We sell robot kits to after-school classes for children of eight and over, and have them made under contract. The next level needs a wheeled swan that drives by remote control or by its own program, bobs its head and lights its wings. Children build it over several lessons, take it apart, and use the parts with those of our other kits, which have 2.3 mm holes on a 4 mm grid. Spare parts run through the whole range, so fewer kinds of part are better.

Children will stall the wheels, put cells in backwards and knock the wings. None of this may do damage. Cells must be a kind that any shop sells. Changing them must leave no loose part and no unplugged wire.

The contract maker has presses for plastics, machine tools and assembly lines. Its regular suppliers cover sheet metal, castings, springs, electronics, turned parts, rubber, textiles and packaging.

| Target | Value |
|---|---|
| Volume | 10,000 kits a year |
| Factory cost | at most USD 35 without cells |
| Size as built, head in any position | at most 260 long, 240 wide, 180 mm high |
| Mass with cells | at most 500 g |
| Supply | 6 V, 3 W on average, for 3 h |
| Speed on a level floor | 0.3 to 0.5 m/s |
| Head travel, fore and aft | at least 25 mm |
| Hand pressing down on its back | 50 N, nothing breaks |
| Full reverse to full forward | ends on its feet |
| Rebuilding | 30 times |
| Surroundings | dry classroom, 10 to 35 °C |
| Standards | EN 71-1, EN IEC 62115 |

The designer's answer:

**What the classroom asks of it**

At 500 g the swan weighs 4.9 N. A 50 N hand in the middle of its back raises the load on each wheel to about 27 N; at one side of the back, the nearer wheel takes about 38 N. An average of 3 W at 6 V is 0.5 A, so three hours take 1.5 Ah. An alkaline AAA holds about 1.1 Ah and fails; an AA gives 1.5 to 2 Ah at this current, depending on its make. Four AA cells therefore set the size of the body.

**Flat frames, and one screw a joint**

The structure has to come apart thirty times and cost little. Bolting two frames to a bracket takes at least two screws a joint. I use a two-piece clamp block instead. The back has four pegs, two for each frame, and one M2.5 screw draws the cap over both edges. The swan has 47 blocks and so 47 block screws. Each screw runs in a brass insert, because a thread formed in plastic wears with rebuilding.

The blocks come in three shapes: 15 corners of 90 degrees, 25 bends of 45 and 7 straight ones. That is six ABS moulds for 470,000 blocks a year.

The 27 frames have ten outlines. Moulding them would take ten more tools; at some USD 3,000 each, that is USD 3 a kit in the first year. Bare circuit-board laminate, 1.6 mm thick, is drilled and routed without any. It is also light: the 93 × 61 mm base is 17 g before drilling, against 45 g in 1 mm steel.

**Two wheels, two toes and a tail that catches**

Two driven wheels steer without a linkage. The front stands on two toes made of corner blocks, where a castor would be a new part.

The weak point is rearing. I estimate the centre of mass at 16 mm ahead of the axle, so the weight holds the nose down with 4.9 × 0.016 = 0.08 N m. Both wheels at their current limit react with 0.22 N m. Moving the axle back 20 mm gives only 0.18 N m and nearly doubles the load that the toes drag. I accept that it rears. Two curled tails end 7 mm above the floor and catch it at about 8 degrees, short of the estimated 36 at which it would balance. Each has its long frame at the top, and so touches the floor 54 mm behind the axle. With that frame at the bottom it would touch only 15 mm behind. A hand on the middle of the cover would by then push 25 mm behind the axle, and could put the swan on its back.

**120 rpm from a toy motor**

A 66 mm tyre at 120 rpm runs at 0.41 m/s. A size 130 motor turns at 9,000 rpm unloaded. Four stages of 10 and 28 teeth give 2.8⁴ = 61.5 to 1, or 146 rpm unloaded. A continuous-rotation servo would do the same job at a higher price.

The driver limits each motor to 0.9 A, about 3 mN m. Through the gears, at some 60 percent efficiency, that makes 0.11 N m at the wheel. On the last gear's 7 mm pitch radius it is 16 N, or 17 N square to the tooth, so that gear has the widest face of the four 28-tooth wheels, 2.6 mm. Acetal gears run against nylon ones.

The output gear and axle are one piece of glass-filled nylon with a 2.5 mm steel shaft pressed in. Its bearings stand 37 mm apart. Under the hand's load the axle bends most where its flats begin: 38 N × 13.7 mm / 26 mm³ = 20 N/mm², or some 40 at the sharp step, where this nylon bears about 100 even when moist.

**A head that bows and stays level**

A rigid neck on a servo would tip the head by as much as it swings. A servo in the head would keep it level, but puts 40 g about 90 mm higher and raises the centre of mass by about 7 mm, which a swan that rears is better without.

I make neck, head and chest a four-bar linkage, with a standard servo standing on the base. The neck swings 20 degrees, the chest leans 22, and the head moves 29 mm forward while turning only about 1.5 degrees. Each further degree of lean pushes the beak about 1.3 mm out, so I stop there to keep the length in hand.

Even if the whole estimated 75 g hung 50 mm ahead of the neck axis, it would need 0.04 N m. The servo stalls at 0.35.

The other three pivots are flexible links of soft TPU, clamped like frames. Hinges would need pins and bearings. The links are injection-moulded flat and bent on fitting, so one mould serves these three and both wing roots.

**Wings that fit the width and take a knock**

A 62 mm feather laid straight outward, on a block, a link and another block, would end 123 mm from the middle: 246 mm across both wings, over the limit. The feathers therefore run fore and aft, in a zigzag. Their rubber roots give when a wing is knocked. The price is that the wings sag, and won't hang alike: the model's roots droop by 22 and 32 degrees, and sweep back by 21 and 54.

**The stack: motors, cells, controller**

The gearmotor cases are 19.6 mm high and carry the battery case. The battery lid carries the controller, whose own circuit board is the upper deck: wing roots and tail clamp into its drilled margin. That saves a frame.

For new cells, two captive screws are undone from below and the lid slides off to the rear with everything on it. The contact buttons lie 0.6 mm behind ribs, so a reversed cell makes no contact.

The case and lid are ABS. The controller cover and light cases are translucent polycarbonate. All are moulded. Motors, servo, cells, receiver, connectors and fasteners are bought.

**Leads that a child can plug in**

Servo and lights use three-core leads with keyed 2.54 mm plugs. The motors have JST PH plugs and the battery a larger JST XH, which does not enter their sockets. The two motor plugs can still be swapped with each other, and so can those of the servo and the lights. Plugs and ports need matching marks, which aren't in the model yet. Spare length lies in loops on the cover and pays out when the lid slides. A resettable fuse in each motor's line backs up the current limit.

**Who builds what**

The factory solders the boards, closes the gearmotors and lights, and fits the battery contacts. The pupil screws gearmotors and servo to the base, and the battery case onto the gearmotors. Feet and neck follow; head, chest and wings are built aside. Wheels, cells, the lid with all that it carries, and the plugs come last, in that order.

**Check against the brief**

- **Size:** met. About 232 mm of 260 from bowed beak to tail, 205 mm of 240 over the leads and 155 mm of 180 high.
- **Mass:** missed by some 10 g, by estimate. The parts come to 503 g, some 35 g of it in steel screws, and 3 m of cores in the leads add about 7 g. Rims and tyres weigh 73 g together. How much thinner they can be and still bear the hand has to be worked out; the model has them at full thickness.
- **Supply:** 6 V met; 3 W for three hours missed with all but the best cells, and to be tested with those. The cells hold 1.5 to 2 Ah against 1.5 at a full 6 V. They sag to some 1.2 V each on average, where a steady 3 W takes 3 / 4.8 × 3 = 1.9 Ah, so only the best cells may last. The weakest give 1.5 / 1.9 × 3 = 2.4 hours. Four C cells would last, but weigh some 170 g more, and the swan is over its mass limit already. Would 2.4 hours do for your lessons?
- **Speed:** 0.41 m/s at 120 rpm on a full 6 V. At 4.8 V the same load leaves some 146 × 0.8 − 26 = 91 rpm, or 0.31 m/s, and worn cells give less than the 0.3 asked. A lower gear ratio, or a faster motor that the driver holds back on fresh cells, has to be worked out, then tested on the floor.
- **Head travel:** met, 29 mm where 25 are asked.
- **Hand on its back:** missed, because a palm meets the receiver and plugs first. They stand up to 3.5 mm above the cover. Before release, the cover must take the palm ahead of them, with switch and start key still in reach. Where a guard can stand among plugs and lead loops has to be worked out, and the model that follows has none. Axle and lid have margin on paper for a palm in the middle of the cover. The cover's front edge lies 6 mm ahead of the lid's two front posts, and the rear ones stand 38 mm behind those. A push on that edge loads the front posts with 50 × 44 / 38 = 58 N, and bends the lid with 29 N × 17.5 mm = 510 N mm. That would put some 58 N/mm² on a rib of 1.2 × 3 mm, more than ABS bears, so the rib between the posts and the side walls is 2 × 5 mm and sees about 21, about half of the 40 or so that ABS bears. About 11 N on the middle of the cover tips the swan onto its tails, but even a push on the cover's rear edge then stays some 15 mm ahead of where they touch the floor. Lid, tails and stance are still to be tested under the full 50 N.
- **Reversal:** to be tested; it relies on the tail.
- **Rebuilding:** to be tested. The blocks have brass threads, but gearmotors, battery case, controller, neck stays and wheels use tapping screws in plastic, and these will wear first. Any that strip within 30 times must give way to machine screws in brass inserts; whether the axle has room for one has to be worked out.
- **Stalled wheels, reversed cells, knocked wings:** provided for as above, to be tested.
- **Cell change:** met; no loose part and no plug pulled.
- **Other kits:** met; frames have 2.3 mm holes on the 4 mm grid.
- **Remote control and own program:** not shown. The model has a receiver and a start key; handset, software and a way to load programs are still to be settled.
- **Classroom and standards:** to be tested. The cells lie behind screws, and the wheels have closed webs.
- **Volume and cost:** moulds suit 10,000 kits a year. Cost is not costed, so USD 35 isn't shown; the maker's prices for parts, moulds and assembly must be added up before release. Laminate frames, three block shapes, one link mould and the toy motor serve it.

design.py (build123d, millimetres) builds the pieces and their assembly, and ends with product, the parts list, where each made piece names the folder of its shop programs. Part 1 of 3:

FILE: design.py
"""Swan of a block-and-frame robot kit: two driven wheels, and a neck that a servo bobs through a four-bar linkage."""

from functools import cache
from itertools import accumulate
from math import acos, atan2, cos, degrees, pi, radians, sin, tan

from build123d import *


# ---------------------------------------------------------------- frames
GRID = 4
FRAME_T = 1.6
FRAME_HOLE = 2.3
FRAME_EDGE = 3  # last hole to edge
DECK_EDGE = 2.5  # the same on the base and the controller
FRAME_R = 1.2
FACE = FRAME_T / 2

# ---------------------------------------------------------------- blocks
BLOCK_W = 15
BLOCK_DRAFT = 0.7
CAP_OUT = 3.2  # frame's middle to the cap's outside
CAP_CORNER, CAP_EDGE, CAP_FLOOR = 1.8, 0.5, 1.15
BACK_OUT = 2.8
STRAIGHT_CROWN = 3.8
PEG_D, PEG_H = 2.1, 1.3
TONGUE_FROM, TONGUE_PLAY = 3, 0.15
TONGUE_GAP = 0.4  # under the tongue, so that the screw clamps even the thinnest frame
RECESS_D, BLOCK_SCREW_HOLE = 5.5, 2.7
NUT_KNURL, NUT_L, NUT_FLANGE = 3.5, 4, (4.6, 0.5)  # a flanged M2.5 heat-set insert; the screw draws the flange onto the plastic
NUT_BORE = NUT_KNURL - 0.4  # as moulded: the plastic melts into the knurl
NUT_DROP = 7  # screw seat to the back's boss
CORNER, BEND, STRAIGHT = "corner", "bend", "straight"
TURN = {CORNER: 90, BEND: 45, STRAIGHT: 0}
PEG_AT = {CORNER: 5.6, BEND: 5, STRAIGHT: 5}  # from the point where the frames' middles meet
LEG = {CORNER: 9.3, BEND: 8.3, STRAIGHT: 8.2}
STOP_AT = {CORNER: 2.35, BEND: 1.75, STRAIGHT: 1.5}
CAP_R = {CORNER: 5.5, BEND: 7}
SEAT = {CORNER: -0.2, BEND: 1.0, STRAIGHT: 1.95}
TONGUE_END = {CORNER: -4.3, BEND: -3.1, STRAIGHT: -1.7}
BACK_TOP = {CORNER: -3.2, BEND: -2.0, STRAIGHT: -FACE}
BACK_FLAT = {CORNER: -6.7, BEND: -5.1, STRAIGHT: -3.3}
BOSS_D = {CORNER: (7.6, 7), BEND: (10, 8), STRAIGHT: (10, 7)}

# ---------------------------------------------------------------- flexible frames: TPU of 60 Shore A, so a wing's weight bends its root by some 20 degrees
LINK_W = 14
LINK_HALF = 8  # holes to waist
LINK_FLANGE_AT, LINK_FLANGE_T, LINK_FLANGE_H = 3.8, 0.8, 6.4
LINK_WAIST_T = 2.4
WING_WAIST, NAPE_WAIST = (8, 3.6), (13, 2)  # width and thickness of the waist where a wing twists it, and where the nape draws it out

# ---------------------------------------------------------------- chassis
BASE_COLUMNS, BASE_ROWS = 8, 12  # on every second grid line
BASE_FRONT_ROW = -71
BASE_Y = BASE_FRONT_ROW + (BASE_ROWS - 1) * GRID
BASE_Z = CAP_OUT + 2 * PEG_AT[CORNER] + 2 * GRID  # the toes stand on the floor
BASE_TOP = BASE_Z + FACE
FOOT_X, TAIL_X = 4 * GRID, 2 * GRID
DECK_Y, DECK_Z, DECK_HALF = 9, 71, 7 * GRID
DECK_TOP = DECK_Z + FACE

# ---------------------------------------------------------------- pose
NECK_Y, NECK_Z = -51, 54
NECK_LEAN, CHEST_LEAN = 19, 5.4
BOB = 22  # how far the chest leans forward
STAY_X = 5 * GRID + PEG_AT[CORNER]
WING_Y = -15
WING_POSE = {-1: (21.5, 21, -8, 0), 1: (31.5, 54, -16.5, 0.8)}  # droop, sweep, twist and stretch of each rubber root

# ---------------------------------------------------------------- wheels
TYRE_R, TYRE_W, TRACK = 33, 30, 116
TYRE_CROWN, TYRE_SHOULDER = 1.2, 2
TREAD_T, SIDEWALL_T = 2.6, 2.2
TREAD_PITCHES, TREAD_DEPTH, TREAD_GROOVE, TREAD_STEP = 24, 0.7, 3.2, 2.3
TREAD_STEP_AT = (6.5, 9.5)
CENTRE_GROOVE = 1.4
RIM_R, RIM_W, RIM_WALL, RIM_BAND = 25.5, 29.4, 1.6, 1.2
BEAD_STRETCH = 0.55
RIM_WEB, RIM_RIBS, RIM_RIB = 1.8, 6, (1.2, 6)
HUB_D, HUB_FROM, HUB_FLOOR = 10.6, 44.7, 1.3
AXLE_D, AXLE_FLATS, AXLE_END = 6.9, 5.4, 54
AXLE_TAPER, HUB_PLAY = 0.2, 0.05
WHEEL_SCREW, WHEEL_PILOT = 2.9, 2.3
AXLE_Z = TYRE_R

# ---------------------------------------------------------------- gearmotor: Z runs out along the axle from the robot's middle, X forward
CASE_REAR, CASE_FRONT, CASE_H = -12, 34, 2 * (AXLE_Z - BASE_TOP)
CASE_IN, CASE_SEAM, CASE_OUT = 0.3, 30, 38.2
CASE_WALL, CASE_R, DRAFT, LEAD_IN = 1.5, 1.6, 0.6, 0.3
CASE_FLOOR = CASE_IN + CASE_WALL
PAD_R, PAD_OUT, PAD_WALL = 9.3, 42.2, 1.2
GEAR_ROOM = 8.2  # round each gear's axis at the seam; it keeps the rear posts off the idler's teeth
END_HOLE_D, END_HOLE_Z, END_SLOT = 2, (5 * GRID, 7 * GRID), (3, 0.4)  # two holes in each end, the rear ones in a shallow slot; they also air the motor
MOTOR_D, MOTOR_FLATS, MOTOR_L = 20, 15, 25  # the FA-130 outline
MOTOR_TAIL, MOTOR_NOSE, MOTOR_SHAFT, MOTOR_SHAFT_L = (10, 2.3), (6.15, 1.7), 9.4, 38
MOTOR_FACE = CASE_IN + MOTOR_SHAFT_L - MOTOR_SHAFT  # the shaft's rear end stays inside the case
MOTOR_SEAT, MOTOR_PLAY = MOTOR_FACE - MOTOR_L, 0.2
PLATE_Z, WALL_T = MOTOR_FACE + MOTOR_PLAY, 1.5  # the bearing plate between motor and gears
GEAR_CASE_SEAT = PLATE_Z + WALL_T
MODULE, PINION_TEETH, WHEEL_TEETH, CENTRES, BACKLASH = 0.5, 10, 28, 9.75, 0.08
SHIFT, TIP, TIP_PLAY = {PINION_TEETH: 0.5, WHEEL_TEETH: 0.05}, {PINION_TEETH: 3.2, WHEEL_TEETH: 7.65}, 0.1  # contact ratio 1.46, and 1.2 with all play taken up
STAGE = WHEEL_TEETH / PINION_TEETH
MOTOR_X = 2 * CENTRES
GEAR_HUB_D, GEAR_GAP = 3.8, 0.05  # the gears stand on their hubs, which keep the teeth 0.5 off the motor's nose
LAY_GEAR, IDLER_GEAR = (0.45, 1.4, 4.6), (2.75, 2, 4.4)  # hub, the wheel's face, and wheel with pinion
OUTPUT_HUB, OUTPUT_FACE, END_PLAY = 0.3, 2.6, 0.15  # the last stage carries 17 N with the wheel stalled
LAY_Z = [GEAR_CASE_SEAT + GEAR_GAP + LAY_GEAR[0] + k * (GEAR_GAP + LAY_GEAR[0] + LAY_GEAR[2]) for k in range(2)]
IDLER_Z = GEAR_CASE_SEAT + GEAR_GAP + IDLER_GEAR[0]
OUTPUT_Z = IDLER_Z + IDLER_GEAR[2] + GEAR_GAP + OUTPUT_HUB
PINION_Z, PINION_L = GEAR_CASE_SEAT + 0.3, 4
PIN_D, LAY_PIN_L, PIN_BOSS = 2, 14, 4.6
PIN_PLAY, PIN_FIT = 0.08, 0.03  # running, and located
PINION_GRIP, SHAFT_GRIP = 0.06, 0.025  # pressed; the pinion carries the motor's torque, and the shaft carries none
PINION_BAND = 0.032  # each way, on the pinion's bore
GATE_SINK, GATE_NOTCH, GATE_WELL, GATE_WELL_X = 0.6, 1.6, 2.4, 4.3  # the gears' gates lie sunk, so that their stubs touch nothing
SHAFT_D, SHAFT_L, SHAFT_IN, SHAFT_BOSS_Z = 2.5, 40, 6, 7.2  # the axle's steel core runs on to the case's floor, so its bearings stand 37 apart
SHAFT_Z = OUTPUT_Z + SHAFT_IN - SHAFT_L
JOURNAL_D, JOURNAL_PLAY, JOURNAL_BOSS, JOURNAL_OUT = 7, 0.12, 10.4, 44
FRONT_SCREW, REAR_SCREW, CASE_SCREW_FLOOR = (30.4, 6.2), (-8.1, 5.9), 2.4
CORING, CORING_D = (30.9, 6.7), 3.4  # hollows the front posts from behind
WELL_D, WELL_WALL, SCREW_FLOOR = 4.6, 1.1, 1.6
PILOT, CLEAR, PILOT_BOSS = 1.7, 2.4, 4.2  # for 2.2 mm tapping screws
MOUNT_X, MOUNT_Z, MOUNT_RIB = 7, (3 * GRID, 5 * GRID), (4.6, 5.5)
MOUNT_LAND = (6, MOUNT_Z[0] - 3.5)  # the flat that side cores leave round the mounting holes: its width, and where it begins
LEAD_HOLE, LEAD_Z = (3, 1.8), 11
TAG_Y, TAG_Z = 3, MOTOR_SEAT + 2.2

# ---------------------------------------------------------------- servo and horns
SERVO_W, SERVO_T, SERVO_H = 33, 20, 41
SERVO_SEAM, SERVO_BOSS = 13.5, (12, 1.4)
SERVO_HOLES, SERVO_BORE = (3 * GRID, GRID), 6
SERVO_LEAD_X, SERVO_LEAD_Z = 10, 39.2
SPLINE_D, SPLINE_ROOT, SPLINE_TEETH, SPLINE_IN = 5.9, 5.4, 25, 2.2  # the 25-tooth spline of standard hobby servos
HORN, HORN_T, HORN_FLOOR = 14.5, 5.6, 1.1
HORN_X = STAY_X - FACE - HORN_T
HORN_SEAT = HORN_X + SPLINE_IN + HORN_FLOOR  # where each horn's screw bears
HORN_PILOTS, HORN_PEGS = [(k, k) for k in (-GRID, GRID)], [(k, -k) for k in (-GRID, GRID)]  # two screws hold a stay, and two pegs locate it
PIVOT_END_D = 4  # the screw seats on this end of the idler's pivot, and leaves the horn free to turn

# ---------------------------------------------------------------- battery case for four AA cells
CELL_D, CELL_L, CELL_NUB = 14.3, 50.3, (5.1, 1.2)  # IEC LR6
CELL_PITCH = 14.8  # room for the largest cell, 14.5 across
CELL_Y = [k * CELL_PITCH for k in (-1.5, -0.5, 0.5, 1.5)]
TRAY_W, TRAY_FRONT, TRAY_REAR, TRAY_H, TRAY_WALL = 57.8, -31.1, 37.8, 16.2, 1.4
TRAY_Y, TRAY_Z = -MOUNT_X, BASE_TOP + CASE_H
LID_T, LID_SCREWS, LID_WELL_D, LID_BOSS = 2, [(x, 33.6) for x in (-19, 19)], 5.6, 7
LID_RIB = (2, 5)  # a hand on the cover's front edge loads the front posts alone
LID_SEAT = TRAY_H + LID_T - NUT_L  # the lid's bosses lie in two notches of the rear wall, and stand on the screws' wells
CAPTIVE_L, CAPTIVE_GROOVE, CAPTIVE_SEAT, CAPTIVE_DROP = 8, 4.5, 9, 3  # undone, a lid screw drops clear of the lid and hangs on its E-clip
CLIP_GROOVE, CLIP_D, CLIP_T = 1.9, 4.5, 0.5  # DIN 6799
LUG_X, LUG_W, LUG_L, LUG_PLAY, LOOP_WALL = 18, 7, 2.2, 0.2, 1.2
CONTACT_W, CONTACT_T, CONTACT_SLOT, SLOT_RIB, SLOT_H = 12, 0.4, 1.1, 1.1, 10
CONTACT_X = TRAY_W / 2 - TRAY_WALL
CONTACT_TAG, LEDGE_Z = (2.4, 3), TRAY_H - 0.3 - CONTACT_W  # the lid keeps the contacts down in their slots
GROOVE_X, GROOVE_W, GROOVE_H = 27, 1.6, LEDGE_Z - TRAY_WALL  # under each ledge: tags and wires lie here, outside the cells' room
EYE_AT, EYE = (-25.4, 35.2, -1.5), (2.8, 2, 2.2)  # the lead leaves through an eye under the floor
BUTTON_H = 1.2  # 0.6 behind the ribs: the shortest pip, 1.0, reaches it, and a reversed cell doesn't
SPRING_PRESS = 0.3  # the springs are 7 high when free, and so press on cells of 49.2 to 50.5; they are drawn 0.3 into the cell
CELL_Z = TRAY_WALL + CELL_D / 2
LID_Z = TRAY_Z + TRAY_H

# ---------------------------------------------------------------- controller, from the middle of its board
COVER_W, COVER_L, COVER_H, COVER_Y, COVER_WALL = 48.6, 51.6, 11, -2.2, 1.3
BAY_X, BAY_Y, BAY_H = 14.4, {-1: -1, 1: -5}, 6  # a lower bay on each side, where fingers reach the plugs
DECK_SCREWS = [(x, y) for x in (-10, 10) for y in (-22, 16)]
PIN_PITCH, PIN_SQUARE, PIN_HOLE = 2.54, 0.64, 1.0  # 0.1 inch headers
PIN_TAIL, PIN_UP = -FRAME_T - 1, 6
PORT_X, PORT_Y = -18.9, (1.5, 6.5, 11.5, 16.5)  # spare, servo, left light, right light
PLUG_L, PLUG_GRIP, PLUG_KEY = 12, 0.02, (1.4, 0.6)  # the key passes the cover one way round only
POWER_X, MOTOR_PORT_Y, BATTERY_PORT_Y = 18.6, (0, 7.5), 15
XH = {"pitch": 2.5, "body": (7.4, 5.75, 7), "off": 0.5, "wall": 0.8, "pin": 0.64, "hole": 1.0, "plug": 7.8}  # JST XH, for the battery alone
PH = {"pitch": 2, "body": (5.9, 4.5, 6), "off": 0.55, "wall": 0.55, "pin": 0.5, "hole": 0.75, "plug": 6.8}  # JST PH, for the motors: too small for the battery's plug
POWER_PORTS = [(PH, y) for y in MOTOR_PORT_Y] + [(XH, BATTERY_PORT_Y)]
SOCKET_FLOOR = 2
COVER_SLOTS, COVER_SLOT_Z = ((13, 15.1), (16.2, 19.8)), 4  # two slots in the cover's front
RADIO_AT, RADIO_PINS, RADIO_SOCKET_H, RADIO_BOARD = (-16.5, -11), 6, 8.5, (13, 16, 1)
SWITCH_AT, SWITCH_BODY, SWITCH_KNOB, SWITCH_THROW = (19.2, -17.5), (6.7, 12.7, 6.4), (3.8, 7), 2.2  # power switch SS12D10
SWITCH_PITCH, SWITCH_BLADE, SWITCH_HOLE = 4.7, (1.3, 0.7), 1.6
KEY_AT, KEY_BODY, KEY_STEM, KEY_PINS = (9, -8), (6, 6, 3.6), (3.5, 13), (6.5, 4.5)  # start key
SOUND_AT, SOUND_D = (-1, 10), 4  # the buzzer's hole

# ---------------------------------------------------------------- wing lights, from the holes that their block holds
LIGHT_FROM, LIGHT_TO, LIGHT_W, LIGHT_WALL, LIGHT_R = 3.5, 15.2, 19.4, 1.2, 2
LIGHT_UP, LIGHT_DOWN = 4.2, 5.2
LIGHT_BOARD = (13.4, 16.2)
LIGHT_PEG, LIGHT_PEG_D, LIGHT_BOSS = (10.6, 5.9), 1.3, (2.2, 3.6)
STAKE_HEAD, STAKE_WELL = (2.4, 0.6), 2.7
LIGHT_HEADER_X, HEADER_BEND = 5.9, 1
LIGHT_WINDOW = (3 * PIN_PITCH + 0.5, 2 * (FACE + PIN_PITCH + 0.15))
LIGHT_KEYWAY = (PLUG_KEY[0] + 0.4, 2 * (LIGHT_DOWN - LIGHT_WALL))

# ---------------------------------------------------------------- leads
WIRE_D, FAN = 1.2, 0.15  # a core, and how fast the cores close up behind a plug
TIE_W, TIE_T, TIE_HEAD = 1.8, 0.8, 2.2

UP = (Align.CENTER, Align.CENTER, Align.MIN)
DOWN = (Align.CENTER, Align.CENTER, Align.MAX)
OVER, ABOUT = Rot(180, 0, 0), Rot(0, 0, 180)


def both(v):
    return (-v, v)


def level(z):
    return Plane.XY.offset(z)


def slab(length, width, radius, z, at=(0, 0)):
    """A rounded rectangle at height z."""
    with BuildSketch(level(z), mode=Mode.PRIVATE) as outline:
        with Locations(at):
            RectangleRounded(length, width, radius)
    return outline.sketch.moved(Location())


def cone(d, z0, z1, places=((0, 0),), draft=DRAFT, mode=Mode.ADD):
    """Drafted round bosses or holes, d across at z0 and narrower toward z1."""
    r, high = d / 2, abs(z1 - z0)
    ends = (r, r - high * tan(radians(draft)))
    with Locations(*[(x, y, min(z0, z1)) for x, y in places]):
        if draft:
            Cone(*(ends if z1 > z0 else ends[::-1]), high, align=UP, mode=mode)
        else:
            Cylinder(r, high, align=UP, mode=mode)


def lead_in(d, z, way, places=((0, 0),)):
    """Chamfers the mouth of a bore that opens at z, toward +Z or -Z."""
    cone(d + 2 * LEAD_IN, z, z - way * LEAD_IN, places, 45, Mode.SUBTRACT)


# ================================================================ frames
def frame(rows, columns, holes, edge=FRAME_EDGE, small=()):
    """A laminate frame, rows grid steps long and columns wide, with holes at the given grid points."""
    with BuildPart() as part:
        with BuildSketch():
            RectangleRounded(rows * GRID + 2 * edge, columns * GRID + 2 * edge, FRAME_R)
            with Locations(*[(i * GRID, j * GRID) for i, j in holes]):
                Circle(FRAME_HOLE / 2, mode=Mode.SUBTRACT)
            for x, y, d in small:
                with Locations((x, y)):
                    Circle(d / 2, mode=Mode.SUBTRACT)
        extrude(amount=FRAME_T)
    return part.part


def grid(rows, columns):
    return {(a * i, b * j) for i in rows for j in columns for a in both(1) for b in both(1)}


FRAMES = {
    "square": (2, 2, grid((0, 1), (0, 1))),
    "face": (4, 2, grid((0, 2), (0, 1)) | grid((1,), (1,))),
    "stay": (6, 2, grid((0, 1, 3), (0, 1))),
    "cheek": (8, 2, grid((0, 1, 4), (0, 1))),
    "strip": (10, 2, grid((0, 1, 3, 5), (0, 1))),
    "long": (14, 2, grid((0, 1, 3, 5, 7), (0, 1))),
    "wing": (14, 4, grid((1, 3, 5, 7), (0, 2)) | grid((7,), (1,))),
    "crown": (8, 6, grid((0, 1, 2, 4), (0, 1)) | grid((1, 4), (3,))),
    "jaw": (4, 6, grid((0, 2), (0, 1)) | grid((1,), (3,))),
}
BASE_HOLES = grid(range(1, BASE_ROWS, 2), range(1, BASE_COLUMNS, 2))
DECK_HOLES = grid(range(8), (7,)) | grid((7,), range(8))


def make_square_frame():
    return frame(*FRAMES["square"])


def make_face_frame():
    return frame(*FRAMES["face"])


def make_stay_frame():
    return frame(*FRAMES["stay"])


def make_cheek_frame():
    return frame(*FRAMES["cheek"])


def make_strip_frame():
    return frame(*FRAMES["strip"])


def make_long_frame():
    return frame(*FRAMES["long"])


def make_wing_frame():
    return frame(*FRAMES["wing"])


def make_crown_frame():
    return frame(*FRAMES["crown"])


def make_jaw_frame():
    return frame(*FRAMES["jaw"])


def make_base_frame():
    return frame(2 * (BASE_ROWS - 1), 2 * (BASE_COLUMNS - 1), BASE_HOLES, DECK_EDGE)


def row(count, pitch=PIN_PITCH):
    return [(k - (count - 1) / 2) * pitch for k in range(count)]


def make_controller_board():
    """The upper deck: blocks clamp its perforated margin."""
    pins = [(PORT_X + x, y) for y in PORT_Y for x in row(3)]
    pins += [(RADIO_AT[0], RADIO_AT[1] + y) for y in row(RADIO_PINS)]
    pins += [(KEY_AT[0] + x, KEY_AT[1] + y) for x in row(2, KEY_PINS[0]) for y in row(2, KEY_PINS[1])]
    blades = [(SWITCH_AT[0], SWITCH_AT[1] + y, SWITCH_HOLE) for y in row(3, SWITCH_PITCH)]
    sockets = [(POWER_X + x, y, series["hole"]) for series, y in POWER_PORTS for x in row(2, series["pitch"])]
    return frame(14, 14, DECK_HOLES, DECK_EDGE, [(*p, PIN_HOLE) for p in pins] + sockets + blades + [(*p, CLEAR) for p in DECK_SCREWS])


LIGHT_OUTLINE = [(-FRAME_EDGE, -LINK_W / 2), (LIGHT_FROM + 2, -LINK_W / 2), (LIGHT_FROM + 3.5, -LIGHT_BOARD[1] / 2), (LIGHT_BOARD[0], -LIGHT_BOARD[1] / 2)]
LIGHT_OUTLINE += [(x, -y) for x, y in LIGHT_OUTLINE[::-1]]


def make_light_board():
    with BuildPart() as part:
        with BuildSketch():
            Polygon(*LIGHT_OUTLINE, align=None)
            with Locations(*[(0, y) for y in both(GRID)]):
                Circle(FRAME_HOLE / 2, mode=Mode.SUBTRACT)
            with Locations(*[(LIGHT_PEG[0], y) for y in both(LIGHT_PEG[1])]):
                Circle(LIGHT_PEG_D / 2 + 0.1, mode=Mode.SUBTRACT)
            with Locations(*[(LIGHT_HEADER_X, y) for y in row(3)]):
                Circle(PIN_HOLE / 2, mode=Mode.SUBTRACT)
        extrude(amount=FRAME_T)
    return part.part


# ================================================================ blocks: Z is the screw's axis, the frames meet at the origin
def on_leg(kind, along, off):
    """A point of a block's section: along its right leg, and off the frame's middle toward the cap."""
    h = radians(TURN[kind] / 2)
    return (along * cos(h) + off * sin(h), off * cos(h) - along * sin(h))


def mirrored(points):
    return points + [(-x, z) for x, z in points[::-1] if x]


def roof(kind, lower, rest):
    """A section under the cap's outer face, or under one that lies lower than it, closed by the points of rest."""
    with BuildSketch(Plane.XZ, mode=Mode.PRIVATE) as section:
        end = on_leg(kind, LEG[kind], CAP_OUT - lower)
        with BuildLine():
            if kind == STRAIGHT:
                ThreePointArc((-end[0], end[1]), (0, STRAIGHT_CROWN - lower), end)
            else:
                FilletPolyline((-end[0], end[1]), (0, (CAP_OUT - lower) / cos(radians(TURN[kind] / 2))), end, radius=CAP_R[kind] - lower)
            Polyline(*mirrored([end, *rest]))
        make_face()
    return Plane.XZ * section.sketch_local


def side_draft(top):
    """The block's width, which narrows from the height top downward."""
    with BuildSketch(Plane.YZ, mode=Mode.PRIVATE) as section:
        Polygon(*mirrored([(BLOCK_W / 2, top), (BLOCK_W / 2 - 15 * tan(radians(BLOCK_DRAFT)), top - 15)])[::-1], align=None)
    return Plane.YZ * section.sketch_local


def block_cap(kind):
    stop, tongue = on_leg(kind, STOP_AT[kind], FACE), on_leg(kind, STOP_AT[kind], -FACE)
    with BuildPart() as part:
        extrude(roof(kind, 0, [on_leg(kind, LEG[kind], FACE), stop, tongue, (tongue[0] - 0.05, TONGUE_END[kind])]), BLOCK_W, both=True)
        extrude(side_draft(STRAIGHT_CROWN + 0.1), BLOCK_W, both=True, mode=Mode.INTERSECT)
        tip = on_leg(kind, LEG[kind], (CAP_OUT + FACE) / 2)
        fillet([e for e in part.edges() if abs(abs(e.center().X) - tip[0]) < 0.01 and abs(e.center().Y) > GRID], CAP_CORNER)
        outside = [f for f in part.faces() if f.normal_at().Z > 0.5 and f.area > 20]
        fillet([e for f in outside for e in f.edges() if sum(e in g.edges() for g in outside) == 1], CAP_EDGE)
        with Locations((0, 0, SEAT[kind] - CAP_FLOOR)):  # the tongue stands at both ends only
            Box(2 * stop[0], 2 * TONGUE_FROM, 8, align=DOWN, mode=Mode.SUBTRACT)
        cone(RECESS_D + 0.1, SEAT[kind] + 4, SEAT[kind], mode=Mode.SUBTRACT)
        Cylinder(BLOCK_SCREW_HOLE / 2, 12, mode=Mode.SUBTRACT)
    return part.part


def back_section(kind):
    """The right half of a back's section, from its top to its flat."""
    h, tip = radians(TURN[kind] / 2), on_leg(kind, LEG[kind], -FACE)
    top = [] if kind == STRAIGHT else [((-BACK_TOP[kind] - FACE / cos(h)) / tan(h), BACK_TOP[kind])]
    if kind == CORNER:
        heel = on_leg(kind, LEG[kind], -BACK_OUT)
        return top + [tip, heel, (heel[0] - (BACK_FLAT[kind] - heel[1]) / tan(h), BACK_FLAT[kind])]
    return top + [tip, (tip[0] - 0.1, BACK_FLAT[kind])]


@cache
def peg(kind):
    """A peg square to the right leg, cut back where it would not draw along the screw's axis."""
    x, z = on_leg(kind, PEG_AT[kind], -FACE)
    seat = Plane((x, 0, z), x_dir=(0, 1, 0), z_dir=(sin(radians(TURN[kind] / 2)), 0, cos(radians(TURN[kind] / 2))))
    with BuildPart(mode=Mode.PRIVATE) as part:
        with BuildSketch(seat):
            Circle(PEG_D / 2)
        extrude(amount=PEG_H, taper=6)
        if kind != STRAIGHT:
            with BuildSketch(seat.offset(-0.1)):
                Circle(PEG_D / 2 - 0.02)
            extrude(amount=4, dir=(0, 0, 1), mode=Mode.INTERSECT)
    return part.part


def nut_seat(z, way, places=((0, 0),)):
    """The bore of an insert that goes in at z, from +Z or -Z, with a recess that its flange stops in."""
    floor = z - way * NUT_FLANGE[1]
    cone(NUT_BORE, z, z - way * 2 * NUT_L, places, 0, Mode.SUBTRACT)
    cone(NUT_FLANGE[0] + 0.1, z, floor, places, 0, Mode.SUBTRACT)
    cone(NUT_KNURL, floor, floor - way * (NUT_KNURL - NUT_BORE) / 2, places, 45, Mode.SUBTRACT)


def block_back(kind):
    section, boss = back_section(kind), SEAT[kind] - NUT_DROP
    notch = on_leg(kind, STOP_AT[kind], -FACE)[0] + TONGUE_PLAY
    with BuildPart() as part:
        with BuildSketch(Plane.XZ):
            Polygon(*mirrored(section)[::-1], align=None)
        extrude(amount=BLOCK_W, both=True)
        extrude(side_draft(0), BLOCK_W, both=True, mode=Mode.INTERSECT)
        tip, heel = section[-3:-1] if kind == CORNER else section[-2:]
        fillet([e for e in part.edges() if abs(abs(e.center().X) - (tip[0] + heel[0]) / 2) < 0.01 and abs(e.center().Y) > GRID], CAP_CORNER)
        with Locations((0, 0, boss)):
            Cone(BOSS_D[kind][1] / 2, BOSS_D[kind][0] / 2, BACK_FLAT[kind] - boss, align=UP)
        with Locations(*[(0, y, TONGUE_END[kind] - TONGUE_GAP) for y in both(TONGUE_FROM - TONGUE_PLAY + BLOCK_W / 4)]):
            Box(2 * notch, BLOCK_W / 2, 6, align=UP, mode=Mode.SUBTRACT)
        with Locations(*[Rot(0, 0, a) * Pos(0, y, 0) for a in (0, 180) for y in both(GRID)]):
            add(peg(kind))
        nut_seat(boss, -1)
    return part.part


def make_corner_cap():
    return block_cap(CORNER)


def make_corner_back():
    return block_back(CORNER)


def make_bend_cap():
    return block_cap(BEND)


def make_bend_back():
    return block_back(BEND)


def make_straight_cap():
    return block_cap(STRAIGHT)


def make_straight_back():
    return block_back(STRAIGHT)


# ================================================================ the swan, laid out hole row by hole row
# A row lies between two peg holes, in the frame's middle: X runs on along the chain, Z is the frame's normal.
blocks = []  # (colour, kind, place, body, role, the row that it was set on)
frames = []  # (piece, place, body, role)


def clamp(at, colour, kind, body, role, flip=False):
    """Sets a block on a row, its cap on +Z (flip: on -Z), and gives the row on its other side."""
    turn, vertex = TURN[kind] * (-1 if flip else 1), at * Pos(PEG_AT[kind], 0, 0)
    blocks.append((colour, kind, vertex * Rot(0, turn / 2, 0) * Rot(180 * flip, 0, 0), body, role, at))
    return vertex * Rot(0, turn, 0) * Pos(PEG_AT[kind], 0, 0)


def lay(piece, middle, body, role):
    frames.append((piece, middle * Pos(0, 0, -FACE), body, role))
    return middle


def step(at, ahead, aside=0, turn=0):
    """So many grid steps on, then turned in the frame's plane."""
    return at * Pos(ahead * GRID, aside * GRID, 0) * Rot(0, 0, turn)


def flex(at, droop, sweep=0, twist=0, stretch=0):
    """The row at the far end of a flexible frame."""
    half = Pos(LINK_HALF + stretch, 0, 0)
    return at * half * Rot(0, droop, 0) * Rot(0, 0, sweep) * Rot(twist, 0, 0) * half


base = lay("Base frame", Pos(0, BASE_Y, BASE_Z) * Rot(0, 0, -90), "chassis", "base")
base_front = step(base, BASE_ROWS - 1)
for side, name in zip(both(1), ("left", "right")):
    shin = lay("Square frame", step(clamp(base_front * Pos(0, side * FOOT_X, 0), "Yellow", CORNER, "chassis", f"{name} ankle"), 1), "chassis", f"{name} shin")
    clamp(step(shin, 1), "Yellow", CORNER, "chassis", f"{name} toe")

# Chest: the linkage's rocker
foot_row = clamp(base_front, "Yellow", CORNER, "chassis", "keel", flip=True)
chest_row = flex(foot_row, -CHEST_LEAN)
chest = lay("Strip frame", step(clamp(chest_row, "Dark", STRAIGHT, "chest", "lower chest", flip=True), 5), "chest", "chest")
for k, (ahead, side) in enumerate((a, s) for a in both(2) for s in both(1)):
    clamp(step(chest, ahead, side, 90 * side), "White", BEND, "chest", f"breast {k}", flip=True)
throat_row = clamp(step(chest, 5), "Dark", STRAIGHT, "chest", "upper chest", flip=True)
chin_row = flex(throat_row, -CHEST_LEAN)

# Head: the coupler
jaw = lay("Jaw frame", step(clamp(chin_row, "Yellow", CORNER, "head", "chin"), 2), "head", "jaw")
crown = lay("Crown frame", jaw * Pos(0, 0, 2 * (PEG_AT[CORNER] + GRID)), "head", "crown")
for side, name in zip(both(1), ("left", "right")):
    cheek = step(clamp(step(jaw, 0, 3 * side, 90 * side), "Yellow", CORNER, "head", f"{name} jowl", flip=True), 1)
    lay("Cheek frame", step(cheek, 0, 0, 90), "head", f"{name} cheek")
    clamp(step(cheek, 1), "Yellow", CORNER, "head", f"{name} temple", flip=True)
    for end in both(1):
        clamp(step(cheek, 0, 4 * end, 90 * end), "White", BEND, "head", f"{name} cheek {end}", flip=True)
face = lay("Face frame", step(clamp(step(crown, 4), "White", BEND, "head", "brow"), 2), "head", "face")
clamp(step(face, 2), "White", BEND, "head", "beak", flip=True)
poll_row = clamp(step(crown, -4, 0, 180), "Dark", STRAIGHT, "head", "poll")

# Neck: the crank, on the servo's two horns
neck = Pos(0, NECK_Y, NECK_Z) * Rot(-NECK_LEAN, 0, 0)
stays = {side: neck * Rot(0, 0, 90 + 90 * side) * Pos(-STAY_X, 0, 2 * GRID) * Rot(0, -90, 0) for side in both(1)}
for side, name in zip(both(1), ("left", "right")):
    shoulder = step(clamp(step(lay("Stay frame", stays[side], "neck", f"{name} stay"), 3), "Yellow", CORNER, "neck", f"{name} shoulder"), 5)
lay("Strip frame", shoulder, "neck", "shoulder")
spine = lay("Strip frame", step(clamp(step(shoulder, 0, 1, 90), "Yellow", CORNER, "neck", "neck foot", flip=True), 5), "neck", "spine")
for side, name in zip(both(1), ("left", "right")):
    flank = clamp(step(spine, -2, side, 90 * side), "Yellow", CORNER, "neck", f"{name} collar")
    lay("Strip frame", step(flank, 1, -4 * side, 90), "neck", f"{name} flank")
nape_row = clamp(step(spine, 5), "White", BEND, "neck", "nape")

# Tail: two curls of four blocks on the controller's rear margin. Their ends hang 7 mm over the floor, and catch the swan
# when it rears by 8 degrees, well short of the 36 at which it would stay on its back. The long frame comes first, so that
# they touch the floor behind any push on the cover.
TAIL_FRAMES = (("Cheek frame", 4), ("Square frame", 1), ("Square frame", 1))  # and the grid steps from each one's middle to its end
deck = Pos(0, DECK_Y, DECK_Z)
for side, name in zip(both(1), ("left", "right")):
    tail = clamp(deck * Pos(side * TAIL_X, DECK_HALF, 0) * Rot(0, 0, 90), "Grey", BEND, "chassis", f"{name} tail 0")
    for k, (piece, half) in enumerate(TAIL_FRAMES):
        tail = clamp(step(lay(piece, step(tail, half), "chassis", f"{name} tail {k}"), half), "White", BEND, "chassis", f"{name} tail {k + 1}")

# Wings: three feathers in a zigzag, and a light at the front. side * Y points to the rear.
roots, lights = {}, {}
for side, name in zip(both(1), ("left", "right")):
    body, (droop, sweep, twist, stretch) = f"{name} wing", WING_POSE[side]
    root = clamp(Pos(side * DECK_HALF, WING_Y, DECK_Z) * Rot(0, 0, 90 - 90 * side), "Grey", BEND, "chassis", f"{name} root", flip=True)
    roots[side] = (root, flex(root, droop, side * sweep, side * twist, stretch))
    inner = step(clamp(roots[side][1], "Dark", STRAIGHT, body, f"{name} arm"), 2, 4 * side)
    lay("Wing frame", step(inner, 0, 0, 90), body, f"{name} inner feather")
    middle = step(clamp(step(inner, 2), "Grey", BEND, body, f"{name} wrist"), 1, 2 * side)
    lay("Long frame", step(middle, 0, 0, 90), body, f"{name} middle feather")
    outer = step(clamp(step(middle, 1, 2 * side), "Grey", BEND, body, f"{name} hand", flip=True), 1, 2 * side)
    lay("Strip frame", step(outer, 0, 0, 90), body, f"{name} outer feather")
    lights[side] = lay("Light board", clamp(step(inner, 0, -7 * side, -90 * side), "Dark", STRAIGHT, body, f"{name} light"), body, f"{name} light")


# ================================================================ flexible frames
# One flat rubber link, from one mould, serves in all five places. It is bent as it is fitted, and is drawn as it then stands.
LINKS = {"chest": (chest_row * ABOUT, foot_row * ABOUT), "throat": (chin_row * ABOUT, throat_row * ABOUT), "nape": (nape_row, poll_row * ABOUT),
         "left": (roots[-1][1] * ABOUT, roots[-1][0] * ABOUT), "right": (roots[1][1] * ABOUT, roots[1][0] * ABOUT)}  # the row that it is clamped on first, and the other


def waist_place(near, far):
    a, b = Plane(near * Pos(LINK_HALF - 1, 0, 0)), Plane(far * Pos(1 - LINK_HALF, 0, 0))
    along, up = (a.x_dir + b.x_dir).normalized(), a.z_dir + b.z_dir
    return Plane((a.origin + b.origin) / 2, x_dir=along, z_dir=up - along * up.dot(along)).location


def link(far, waist=(LINK_W, LINK_WAIST_T)):
    """Its first holes lie at the origin, and its others on the row far."""
    ends, inner, corners = (Location(), far * ABOUT), LINK_FLANGE_AT + LINK_FLANGE_T, ((-1, -1), (1, -1), (1, 1), (-1, 1))
    middle = waist_place(Location(), far)
    with BuildPart() as part:
        for end in ends:
            with BuildSketch(Plane(end)):
                with Locations(((LINK_FLANGE_AT - FRAME_EDGE) / 2, 0)):
                    Rectangle(LINK_FLANGE_AT + FRAME_EDGE, LINK_W)
                with Locations(*[(0, y) for y in both(GRID)]):
                    Circle(FRAME_HOLE / 2, mode=Mode.SUBTRACT)
            extrude(amount=FACE, both=True)
            with Locations(end * Pos(inner - LINK_FLANGE_T / 2, 0, 0)):
                Box(LINK_FLANGE_T, LINK_W, LINK_FLANGE_H)
        for end, way in zip(ends, (1, -1)):
            flange = Wire.make_polygon([(end * Pos(inner, way * y * LINK_W / 2, z * LINK_FLANGE_H / 2)).position for y, z in corners])
            neck = Wire.make_polygon([(middle * Pos(0, y * waist[0] / 2, z * waist[1] / 2)).position for y, z in corners])
            loft([Face(flange), Face(neck)], ruled=True)
    return part.part


def flat_link():
    return link(flex(Location(), 0))


def bent_link(name, *waist):
    first, other = LINKS[name]
    return link(first.inverse() * other, *waist)


def make_chest_link():
    return bent_link("chest")


def make_nape_link():
    return bent_link("nape", NAPE_WAIST)


def make_left_wing_link():
    return bent_link("left", WING_WAIST)


def make_right_wing_link():
    return bent_link("right", WING_WAIST)


# ================================================================ wheels: Z is the axle, the origin lies in the tread's middle
def tread_line(lower):
    """The crown from shoulder to shoulder as radius and height, so much under the tread."""
    return [(TYRE_R - TYRE_CROWN - lower, -TYRE_W / 2), (TYRE_R - lower, 0), (TYRE_R - TYRE_CROWN - lower, TYRE_W / 2)]


def tyre_section(lower, side, radius, foot):
    with BuildSketch(Plane.XZ, mode=Mode.PRIVATE) as section:
        crown_line = tread_line(lower)
        with BuildLine():
            ThreePointArc(*crown_line)
            Polyline(crown_line[2], (foot, TYRE_W / 2), (foot, -TYRE_W / 2), crown_line[0])
        make_face()
        if side:
            Rectangle(4 * TYRE_R, TYRE_W - 2 * side, mode=Mode.INTERSECT)
        if radius:
            fillet(section.vertices().sort_by(Axis.X)[-2:], radius)
    return Plane.XZ * section.sketch_local


def make_tyre():
    a, b = TREAD_STEP_AT
    edge, low = TYRE_W / 2 + 1, TREAD_GROOVE - TREAD_STEP
    with BuildPart(mode=Mode.PRIVATE) as grooves:
        with BuildSketch(Plane.YZ.offset(TYRE_R - 4)):
            half = [(0, -edge), (0, -a), (-TREAD_STEP, -a), (-TREAD_STEP, a), (0, a), (0, edge)]
            Polygon(*[(TREAD_GROOVE, -edge), (TREAD_GROOVE, -b), (low, -b), (low, b), (TREAD_GROOVE, b), (TREAD_GROOVE, edge)], *half[::-1], align=None)
        extrude(amount=5)
        revolve(tyre_section(TREAD_DEPTH, 0, 0, RIM_R), Axis.Z, mode=Mode.SUBTRACT)
        with Locations(*[(TYRE_R, 0, z) for z in both(TYRE_W / 2 + 1)]):
            Box(12, 12, 2.2, mode=Mode.SUBTRACT)
    with BuildPart() as part:
        revolve(tyre_section(0, 0, TYRE_SHOULDER, RIM_R - BEAD_STRETCH), Axis.Z)
        revolve(tyre_section(TREAD_T, SIDEWALL_T, 1, RIM_R - 1), Axis.Z, mode=Mode.SUBTRACT)
        with BuildSketch(Plane.XZ):
            with Locations((TYRE_R, 0)):
                Rectangle(2 * TREAD_DEPTH + 0.6, CENTRE_GROOVE)
        revolve(axis=Axis.Z, mode=Mode.SUBTRACT)
        with PolarLocations(0, TREAD_PITCHES, start_angle=180 / TREAD_PITCHES):
            add(grooves.part, mode=Mode.SUBTRACT)
    return part.part


def axle_section(play):
    with BuildSketch(mode=Mode.PRIVATE) as section:
        Circle((AXLE_D + play) / 2)
        Rectangle(2 * AXLE_D, AXLE_FLATS + play, mode=Mode.INTERSECT)
    return section.sketch_local


HUB_SEAT = AXLE_END - TRACK / 2  # where the axle ends in the hub


def make_rim():
    """The band between the tyre's beads keeps it on, and the closed web keeps fingers out."""
    band, web, slope = TYRE_W / 2 - SIDEWALL_T - 0.1, RIM_WEB / 2, tan(radians(1))
    inside, hub, seat = RIM_R - RIM_WALL, HUB_FROM - TRACK / 2, HUB_SEAT + HUB_FLOOR
    with BuildPart() as part:
        with BuildSketch(Plane.XZ):
            lip = [(inside + 0.5, RIM_W / 2), (RIM_R - 0.3, RIM_W / 2), (RIM_R, RIM_W / 2 - 0.3), (RIM_R, band), (RIM_R + RIM_BAND - band * slope, band - 0.6)]
            well = [(1.6, seat), (3.1, seat), (3.3, web), (inside, web)]
            nose = [(inside, -web), (HUB_D / 2, -web), (HUB_D / 2 + hub * slope, hub), (AXLE_D / 2 + 0.6, hub), (1.6, hub + 2.4)]
            Polygon(*(well + lip + [(RIM_R + RIM_BAND, 0)] + [(r, -z) for r, z in lip[::-1]] + nose)[::-1], align=None)
        revolve(axis=Axis.Z)
        loft([Pos(0, 0, HUB_SEAT) * axle_section(HUB_PLAY - AXLE_TAPER), Pos(0, 0, hub) * axle_section(HUB_PLAY)], ruled=True, mode=Mode.SUBTRACT)
        with BuildSketch(level(-web)):
            with PolarLocations((HUB_D + 2 * RIM_R - RIM_WALL - 1) / 4, RIM_RIBS):
                Rectangle(RIM_R - (HUB_D + RIM_WALL - 1) / 2, RIM_RIB[0])
        extrude(amount=-RIM_RIB[1], taper=1)
    return part.part


# ================================================================ gearmotor: four greased stages, 61.5 to 1, inside
def gear_outline(teeth, z):
    """Involute teeth, 20 degrees, long enough to stay in mesh with the bores' play. On the X axis a pinion has a tooth, and a wheel a gap."""
    mate, phase = (WHEEL_TEETH, 0) if teeth == PINION_TEETH else (PINION_TEETH, 0.5)
    pitch, shift, tip = MODULE * teeth / 2, SHIFT[teeth], TIP[teeth]
    base_r, root = pitch * cos(radians(20)), CENTRES - TIP[mate] - TIP_PLAY
    involute = lambda r: tan(acos(min(base_r / r, 1))) - acos(min(base_r / r, 1))
    thick = MODULE * (pi / 2 + 2 * shift * tan(radians(20))) - BACKLASH / 2
    at = lambda r, k, s: Vector(r, 0).rotate(Axis.Z, 360 * (k + phase) / teeth + s * degrees(thick / (2 * pitch) + involute(pitch) - involute(r)))
    middle = (base_r + tip) / 2
    with BuildSketch(mode=Mode.PRIVATE) as outline:
        with BuildLine():
            for k in range(teeth):
                for s in both(1):
                    Line(at(root, k, s), at(base_r, k, s))
                    ThreePointArc(at(base_r, k, s), at(middle, k, s), at(tip, k, s))
                Line(at(tip, k, -1), at(tip, k, 1))
                Line(at(root, k, 1), at(root, k + 1, -1))
        make_face()
    return Pos(0, 0, z) * outline.sketch_local


def make_motor_pinion():
    """It is pressed onto the motor's plain shaft."""
    with BuildPart() as part:
        extrude(gear_outline(PINION_TEETH, 0), PINION_L, dir=(0, 0, 1))
        cone(PIN_D - PINION_GRIP, 0, PINION_L, draft=0, mode=Mode.SUBTRACT)
        lead_in(PIN_D - PINION_GRIP, 0, -1)
    return part.part


def gate_notch(hub):
    """It runs out across the hub's running face, and has the gate in its floor."""
    return Solid.extrude(slab(GEAR_HUB_D / 2 + 0.3, GATE_NOTCH, 0.2, -hub, (GEAR_HUB_D / 4 + 0.15, 0)).face(), (0, 0, GATE_SINK))


def compound_gear(hub, width, length, pin):
    with BuildPart() as part:
        extrude(gear_outline(WHEEL_TEETH, 0), width, dir=(0, 0, 1))
        extrude(gear_outline(PINION_TEETH, width), length - width, dir=(0, 0, 1))
        cone(GEAR_HUB_D, 0, -hub, draft=0)
        add(gate_notch(hub), mode=Mode.SUBTRACT)
        cone(pin + PIN_PLAY, -hub, length, draft=0, mode=Mode.SUBTRACT)
    return part.part


def make_lay_gear():
    """The first gear and the third."""
    return compound_gear(*LAY_GEAR, PIN_D)


def make_idler_gear():
    return compound_gear(*IDLER_GEAR, SHAFT_D)


def make_output_gear():
    """One piece with the axle, which has two flats for the wheel; the steel shaft is pressed into its other end."""
    end, collar, flats = AXLE_END - OUTPUT_Z, PAD_OUT - PAD_WALL - END_PLAY - OUTPUT_Z, JOURNAL_OUT + 0.3 - OUTPUT_Z
    with BuildPart() as part:
        extrude(gear_outline(WHEEL_TEETH, 0), OUTPUT_FACE, dir=(0, 0, 1))
        cone(GEAR_HUB_D, 0, -OUTPUT_HUB, draft=0)
        cone(GATE_WELL, 0, GATE_SINK, [(GATE_WELL_X, 0)], 10, Mode.SUBTRACT)
        cone(JOURNAL_D + 2, OUTPUT_FACE, collar, draft=0)
        cone(JOURNAL_D, collar, flats, draft=0)
        loft([Pos(0, 0, flats) * axle_section(0), Pos(0, 0, end) * axle_section(-AXLE_TAPER)], ruled=True)
        chamfer(part.faces().sort_by(Axis.Z)[-1].edges(), 0.4)
        cone(SHAFT_D - SHAFT_GRIP, -OUTPUT_HUB, SHAFT_IN, draft=0, mode=Mode.SUBTRACT)
        lead_in(SHAFT_D - SHAFT_GRIP, -OUTPUT_HUB, -1)
        cone(WHEEL_PILOT + 0.1, end, SHAFT_IN + 1.1, draft=0.5, mode=Mode.SUBTRACT)
    return part.part


CASE_L, CASE_MIDDLE = CASE_FRONT - CASE_REAR, ((CASE_FRONT + CASE_REAR) / 2, 0)
FRONT_SCREWS, REAR_SCREWS, CORINGS = ([(x, s * y) for s in both(1)] for x, y in (FRONT_SCREW, REAR_SCREW, CORING))


def case_outline(inset, z):
    return slab(CASE_L - 2 * inset, CASE_H - 2 * inset, max(CASE_R - inset, 0.6), z, CASE_MIDDLE)


def corner_posts(places, d, z0, z1):
    """Screw posts, d across at z1, that fill the case's corners and widen toward their foot at z0."""
    grow, solids = abs(z1 - z0) * tan(radians(DRAFT)), []
    for x, y in places:
        middle = (x + (d / 2 if x > 0 else -d / 2), y + (d / 2 if y > 0 else -d / 2))
        solids.append(Solid.make_loft([slab(2 * d + 2 * g, 2 * d + 2 * g, d / 2 + g, z, middle).wire() for g, z in ((grow, z0), (0, z1))], ruled=True))
    return solids


def case_body(inset, z):
    """The case's outline from the seam to z, drafted."""
    return Solid.make_loft([case_outline(inset, CASE_SEAM).wire(), case_outline(inset + abs(z - CASE_SEAM) * tan(radians(DRAFT)), z).wire()], ruled=True)


def end_cores(reach):
    """What the side cores at the case's front and rear take out of it, drawn on so far beyond its ends."""
    front, rear = Plane.YZ.offset(CASE_FRONT - CASE_WALL - 0.5), Plane.YZ.offset(CASE_REAR + CASE_WALL + 0.5)
    with BuildPart(mode=Mode.PRIVATE) as cores:
        for plane, way in ((front, 1), (rear, -1)):
            with BuildSketch(plane):
                with Locations(*[(0, z) for z in END_HOLE_Z]):
                    Circle(END_HOLE_D / 2)
                if way < 0:
                    with Locations((0, LEAD_Z)):
                        SlotOverall(*LEAD_HOLE)
            extrude(amount=way * (CASE_WALL + 0.5 + reach))
        with BuildSketch(Plane.YZ.offset(CASE_REAR + END_SLOT[1])):
            with Locations((0, sum(END_HOLE_Z) / 2)):
                SlotCenterToCenter(END_HOLE_Z[1] - END_HOLE_Z[0], END_SLOT[0], rotation=90)
        extrude(amount=-END_SLOT[1] - reach)
    return cores.part


def make_motor_case():
    slope = tan(radians(DRAFT))
    with BuildPart(mode=Mode.PRIVATE) as room:
        add(case_body(CASE_WALL, CASE_FLOOR))
        fillet(room.faces().sort_by(Axis.Z)[0].edges(), 0.5)
        add(corner_posts(FRONT_SCREWS, PILOT_BOSS, CASE_FLOOR - 1, PLATE_Z), mode=Mode.SUBTRACT)
        add(corner_posts(REAR_SCREWS, WELL_D + 2 * WELL_WALL, CASE_FLOOR - 1, PLATE_Z), mode=Mode.SUBTRACT)
        for s in both(1):  # mounting ribs, and the ribs that key the motor's flats
            for x, (width, high), top in [(MOUNT_X, MOUNT_RIB, MOUNT_Z[1] + 3)] + [(MOTOR_X + k, (1.1, (CASE_H - MOTOR_FLATS) / 2 - 0.3), MOTOR_FACE - 3) for k in both(3.5)]:
                grow = (top - CASE_FLOOR) * slope
                loft([slab(width + 2 * g, 2 * (high + g), 0.4, z, (x, s * CASE_H / 2)) for g, z in ((grow, CASE_FLOOR), (0, top))], ruled=True, mode=Mode.SUBTRACT)
    with BuildPart() as part:
        add(case_body(0, CASE_IN))
        with Locations((MOUNT_X, 0, MOUNT_LAND[1])):
            Box(MOUNT_LAND[0], CASE_H, CASE_SEAM - MOUNT_LAND[1], align=UP)
        add(room.part, mode=Mode.SUBTRACT)
        cone(MOTOR_TAIL[0] + 2 * CASE_WALL, CASE_FLOOR, MOTOR_SEAT, [(MOTOR_X, 0)])  # the ring that the motor stands on
        cone(MOTOR_TAIL[0] + 0.15, CASE_IN, MOTOR_SEAT, [(MOTOR_X, 0)], 0, Mode.SUBTRACT)
        lead_in(MOTOR_TAIL[0] + 0.15, MOTOR_SEAT, 1, [(MOTOR_X, 0)])
        cone(PIN_BOSS, CASE_FLOOR, SHAFT_BOSS_Z)  # the axle's inner bearing
        cone(SHAFT_D + PIN_PLAY, SHAFT_Z - 0.5, SHAFT_BOSS_Z, draft=0, mode=Mode.SUBTRACT)
        lead_in(SHAFT_D + PIN_PLAY, SHAFT_BOSS_Z, 1)
        cone(PILOT + 0.1, PLATE_Z, PLATE_Z - 8, FRONT_SCREWS, 0.5, Mode.SUBTRACT)
        cone(CORING_D, CASE_IN, PLATE_Z - 9.2, CORINGS, 1, Mode.SUBTRACT)
        cone(WELL_D + 0.4, CASE_IN, PLATE_Z - CASE_SCREW_FLOOR, REAR_SCREWS, 0.5, Mode.SUBTRACT)
        cone(CLEAR, CASE_IN, PLATE_Z, REAR_SCREWS, 0, Mode.SUBTRACT)
        with Locations(*[Pos(MOUNT_X, s * CASE_H / 2, z) * Rot(90, 0, 0) for z in MOUNT_Z for s in both(1)]):
            Cylinder(PILOT / 2, 2 * MOUNT_RIB[1] + 0.6, mode=Mode.SUBTRACT)
        add(end_cores(1), mode=Mode.SUBTRACT)
    return part.part

def make_bearing_plate():
    """It straddles the seam and so locates the two cases on each other; its three holes set the gears' centres."""
    with BuildPart() as part:
        extrude(case_outline(CASE_WALL + 0.05, PLATE_Z), WALL_T)
        for d, x in ((SHAFT_D + PIN_PLAY, 0), (PIN_D + PIN_FIT, CENTRES)):
            cone(d, PLATE_Z, GEAR_CASE_SEAT, [(x, 0)], 0, Mode.SUBTRACT)
            lead_in(d, GEAR_CASE_SEAT, 1, [(x, 0)])
        cone(MOTOR_NOSE[0] + 0.1, PLATE_Z, GEAR_CASE_SEAT, [(MOTOR_X, 0)], 0, Mode.SUBTRACT)
        lead_in(MOTOR_NOSE[0] + 0.1, PLATE_Z, -1, [(MOTOR_X, 0)])
        cone(CLEAR, PLATE_Z, GEAR_CASE_SEAT, FRONT_SCREWS + REAR_SCREWS, 0, Mode.SUBTRACT)
        with Locations(*[(x + (2 if x > 0 else -2), y + (2 if y > 0 else -2), PLATE_Z) for x, y in FRONT_SCREWS + REAR_SCREWS]):
            Box(4 + CLEAR - 1, 4 + CLEAR - 1, WALL_T, align=UP, mode=Mode.SUBTRACT)
    return part.part


def pad(radius, z, x=CENTRES / 2):
    with BuildSketch(mode=Mode.PRIVATE) as outline:
        with Locations((x, 0)):
            SlotCenterToCenter(CENTRES, 2 * radius)
    return Pos(0, 0, z) * outline.sketch_local


LAY_PIN_END, MOTOR_SHAFT_END = PLATE_Z + LAY_PIN_L + 0.2, PLATE_Z + MOTOR_SHAFT + 0.3  # the floors of their rooms in the gear case
SPUR_R, SPUR_X = PIN_D / 2 + 0.5, MOTOR_X - CENTRES / 2  # a low spur on the pad houses the end of the motor's shaft


def make_gear_case():
    roof_z, pad_z = CASE_OUT - PAD_WALL, PAD_OUT - PAD_WALL
    with BuildPart(mode=Mode.PRIVATE) as room:
        add(case_body(CASE_WALL, roof_z))
        fillet(room.faces().sort_by(Axis.Z)[-1].edges(), 0.4)
        add(corner_posts(FRONT_SCREWS, WELL_D + 2 * WELL_WALL, roof_z + 1, GEAR_CASE_SEAT), mode=Mode.SUBTRACT)
        add(corner_posts(REAR_SCREWS, PILOT_BOSS, roof_z + 1, GEAR_CASE_SEAT), mode=Mode.SUBTRACT)
        extrude(pad(GEAR_ROOM, CASE_SEAM), pad_z - CASE_SEAM, taper=1)
        fillet(room.faces().sort_by(Axis.Z)[-1].edges(), 0.3)
        extrude(pad(SPUR_R, roof_z, SPUR_X), MOTOR_SHAFT_END - roof_z, taper=1)
    with BuildPart() as part:
        add(case_body(0, CASE_OUT))
        fillet(part.faces().sort_by(Axis.Z)[-1].edges(), 0.35)
        extrude(pad(PAD_R, CASE_OUT), PAD_OUT - CASE_OUT, taper=2)
        extrude(pad(SPUR_R + PAD_WALL, CASE_OUT, SPUR_X), MOTOR_SHAFT_END - roof_z, taper=2)
        cone(JOURNAL_BOSS, PAD_OUT, JOURNAL_OUT, draft=2)
        cone(PIN_BOSS, PAD_OUT, LAY_PIN_END + 1, [(CENTRES, 0)], 2)
        add(room.part, mode=Mode.SUBTRACT)
        cone(JOURNAL_D + JOURNAL_PLAY, roof_z, JOURNAL_OUT, draft=0, mode=Mode.SUBTRACT)
        cone(PIN_D + PIN_FIT, roof_z, LAY_PIN_END, [(CENTRES, 0)], 0, Mode.SUBTRACT)
        lead_in(JOURNAL_D + JOURNAL_PLAY, pad_z, -1)
        lead_in(PIN_D + PIN_FIT, pad_z, -1, [(CENTRES, 0)])
        cone(WELL_D + 0.1, CASE_OUT, GEAR_CASE_SEAT + CASE_SCREW_FLOOR, FRONT_SCREWS, mode=Mode.SUBTRACT)
        cone(CLEAR, CASE_SEAM, CASE_OUT, FRONT_SCREWS, 0, Mode.SUBTRACT)
        cone(PILOT + 0.1, GEAR_CASE_SEAT, roof_z, REAR_SCREWS, 0.5, Mode.SUBTRACT)
    return part.part


def make_motor_can():
    """Size 130, with its two tags; the shaft points to +Z from the front face."""
    with BuildPart() as part:
        with BuildSketch():
            Circle(MOTOR_D / 2)
            Rectangle(MOTOR_D, MOTOR_FLATS, mode=Mode.INTERSECT)
        extrude(amount=-MOTOR_L)
        cone(MOTOR_TAIL[0], -MOTOR_L, -MOTOR_L - MOTOR_TAIL[1], draft=0)
        cone(MOTOR_NOSE[0], 0, MOTOR_NOSE[1], draft=0)
        with Locations(*[(-MOTOR_D / 2, y, TAG_Z - MOTOR_FACE) for y in both(TAG_Y)]):
            Box(4, 0.4, 2)
        cone(PIN_D + 0.06, MOTOR_NOSE[1], -MOTOR_L - MOTOR_TAIL[1], draft=0, mode=Mode.SUBTRACT)
    return part.part


def make_motor_shaft():
    return rod(PIN_D, MOTOR_SHAFT - MOTOR_SHAFT_L, MOTOR_SHAFT)


def make_capacitor():
    """A ceramic disc across the motor's tags."""
    with BuildPart() as part:
        with Locations((0, 0, 3)):
            Cylinder(2, 1.6, rotation=(0, 90, 0))
        with Locations((0, 0, 2)):
            Box(0.4, 2 * TAG_Y - 0.4, 0.4)
        with Locations(*[(0, y, 0.8) for y in both(TAG_Y - 0.4)]):
            Box(0.4, 0.4, 2.8)
    return part.part


def rod(d, z0, z1):
    with BuildPart() as part:
        cone(d, z0, z1, draft=0)
        chamfer(part.edges().filter_by(GeomType.CIRCLE), d / 10)
    return part.part


def make_lay_pin():
    return rod(PIN_D, 0, LAY_PIN_L)


def make_axle_pin():
    return rod(SHAFT_D, 0, SHAFT_L)


# ================================================================ servo and horns
def spline(play, z):
    with BuildSketch(mode=Mode.PRIVATE) as outline:
        points = [Vector((SPLINE_ROOT if k % 4 > 1 else SPLINE_D) / 2 + play, 0).rotate(Axis.Z, 90 * k / SPLINE_TEETH) for k in range(4 * SPLINE_TEETH)]
        Polygon(*[(p.X, p.Y) for p in points], align=None)
    return Pos(0, 0, z) * outline.sketch_local


SERVO_AXIS = NECK_Z - BASE_TOP
SERVO_TAPPED = [(x, y) for x in both(SERVO_HOLES[0]) for y in both(SERVO_HOLES[1])]


def make_servo_case():
    """It stands on end; the spline leaves it toward -X, and a tapped pivot faces it on +X."""
    with BuildPart() as part:
        Box(SERVO_W, SERVO_T, SERVO_H, align=UP)
        fillet(part.edges().filter_by(Axis.X).group_by(Axis.Z)[-1], 1.5)
        fillet([e for s in (0, -1) for e in part.faces().sort_by(Axis.X)[s].edges() if e.center().Z > 1], 1)
        with Locations(*[(x, y, 0) for x in both(SERVO_SEAM) for y in both(SERVO_T / 2)]):
            Box(0.4, 0.6, SERVO_H, align=UP, mode=Mode.SUBTRACT)
        with Locations(Pos(0, 0, SERVO_AXIS) * Rot(0, 90, 0)):
            Cylinder(SERVO_BOSS[0] / 2, SERVO_W + 2 * SERVO_BOSS[1])
            Cylinder(SPLINE_D / 2, HORN_X + SPLINE_IN - 0.1, align=UP)
            Cylinder(PIVOT_END_D / 2, HORN_SEAT, align=UP)
            with Locations((0, 0, HORN_SEAT)):
                Cylinder(1.25, 7.5, align=DOWN, mode=Mode.SUBTRACT)
            with Locations((0, 0, -SERVO_W / 2 + SERVO_BORE)):
                Cylinder(SPLINE_D / 2 + 0.04, 10, align=DOWN, mode=Mode.SUBTRACT)
        cone(2, 0, 6, SERVO_TAPPED, 0, Mode.SUBTRACT)
    return part.part


def make_servo_output():
    """Z runs outward from the robot's middle."""
    with BuildPart() as part:
        cone(SPLINE_D, SERVO_W / 2 - SERVO_BORE + 0.05, HORN_X - 0.5, draft=0)
        extrude(spline(0, HORN_X - 0.5), SPLINE_IN + 0.5, dir=(0, 0, 1))
        cone(2.5, HORN_X + SPLINE_IN, HORN_X + SPLINE_IN - 6.5, draft=0, mode=Mode.SUBTRACT)
    return part.part
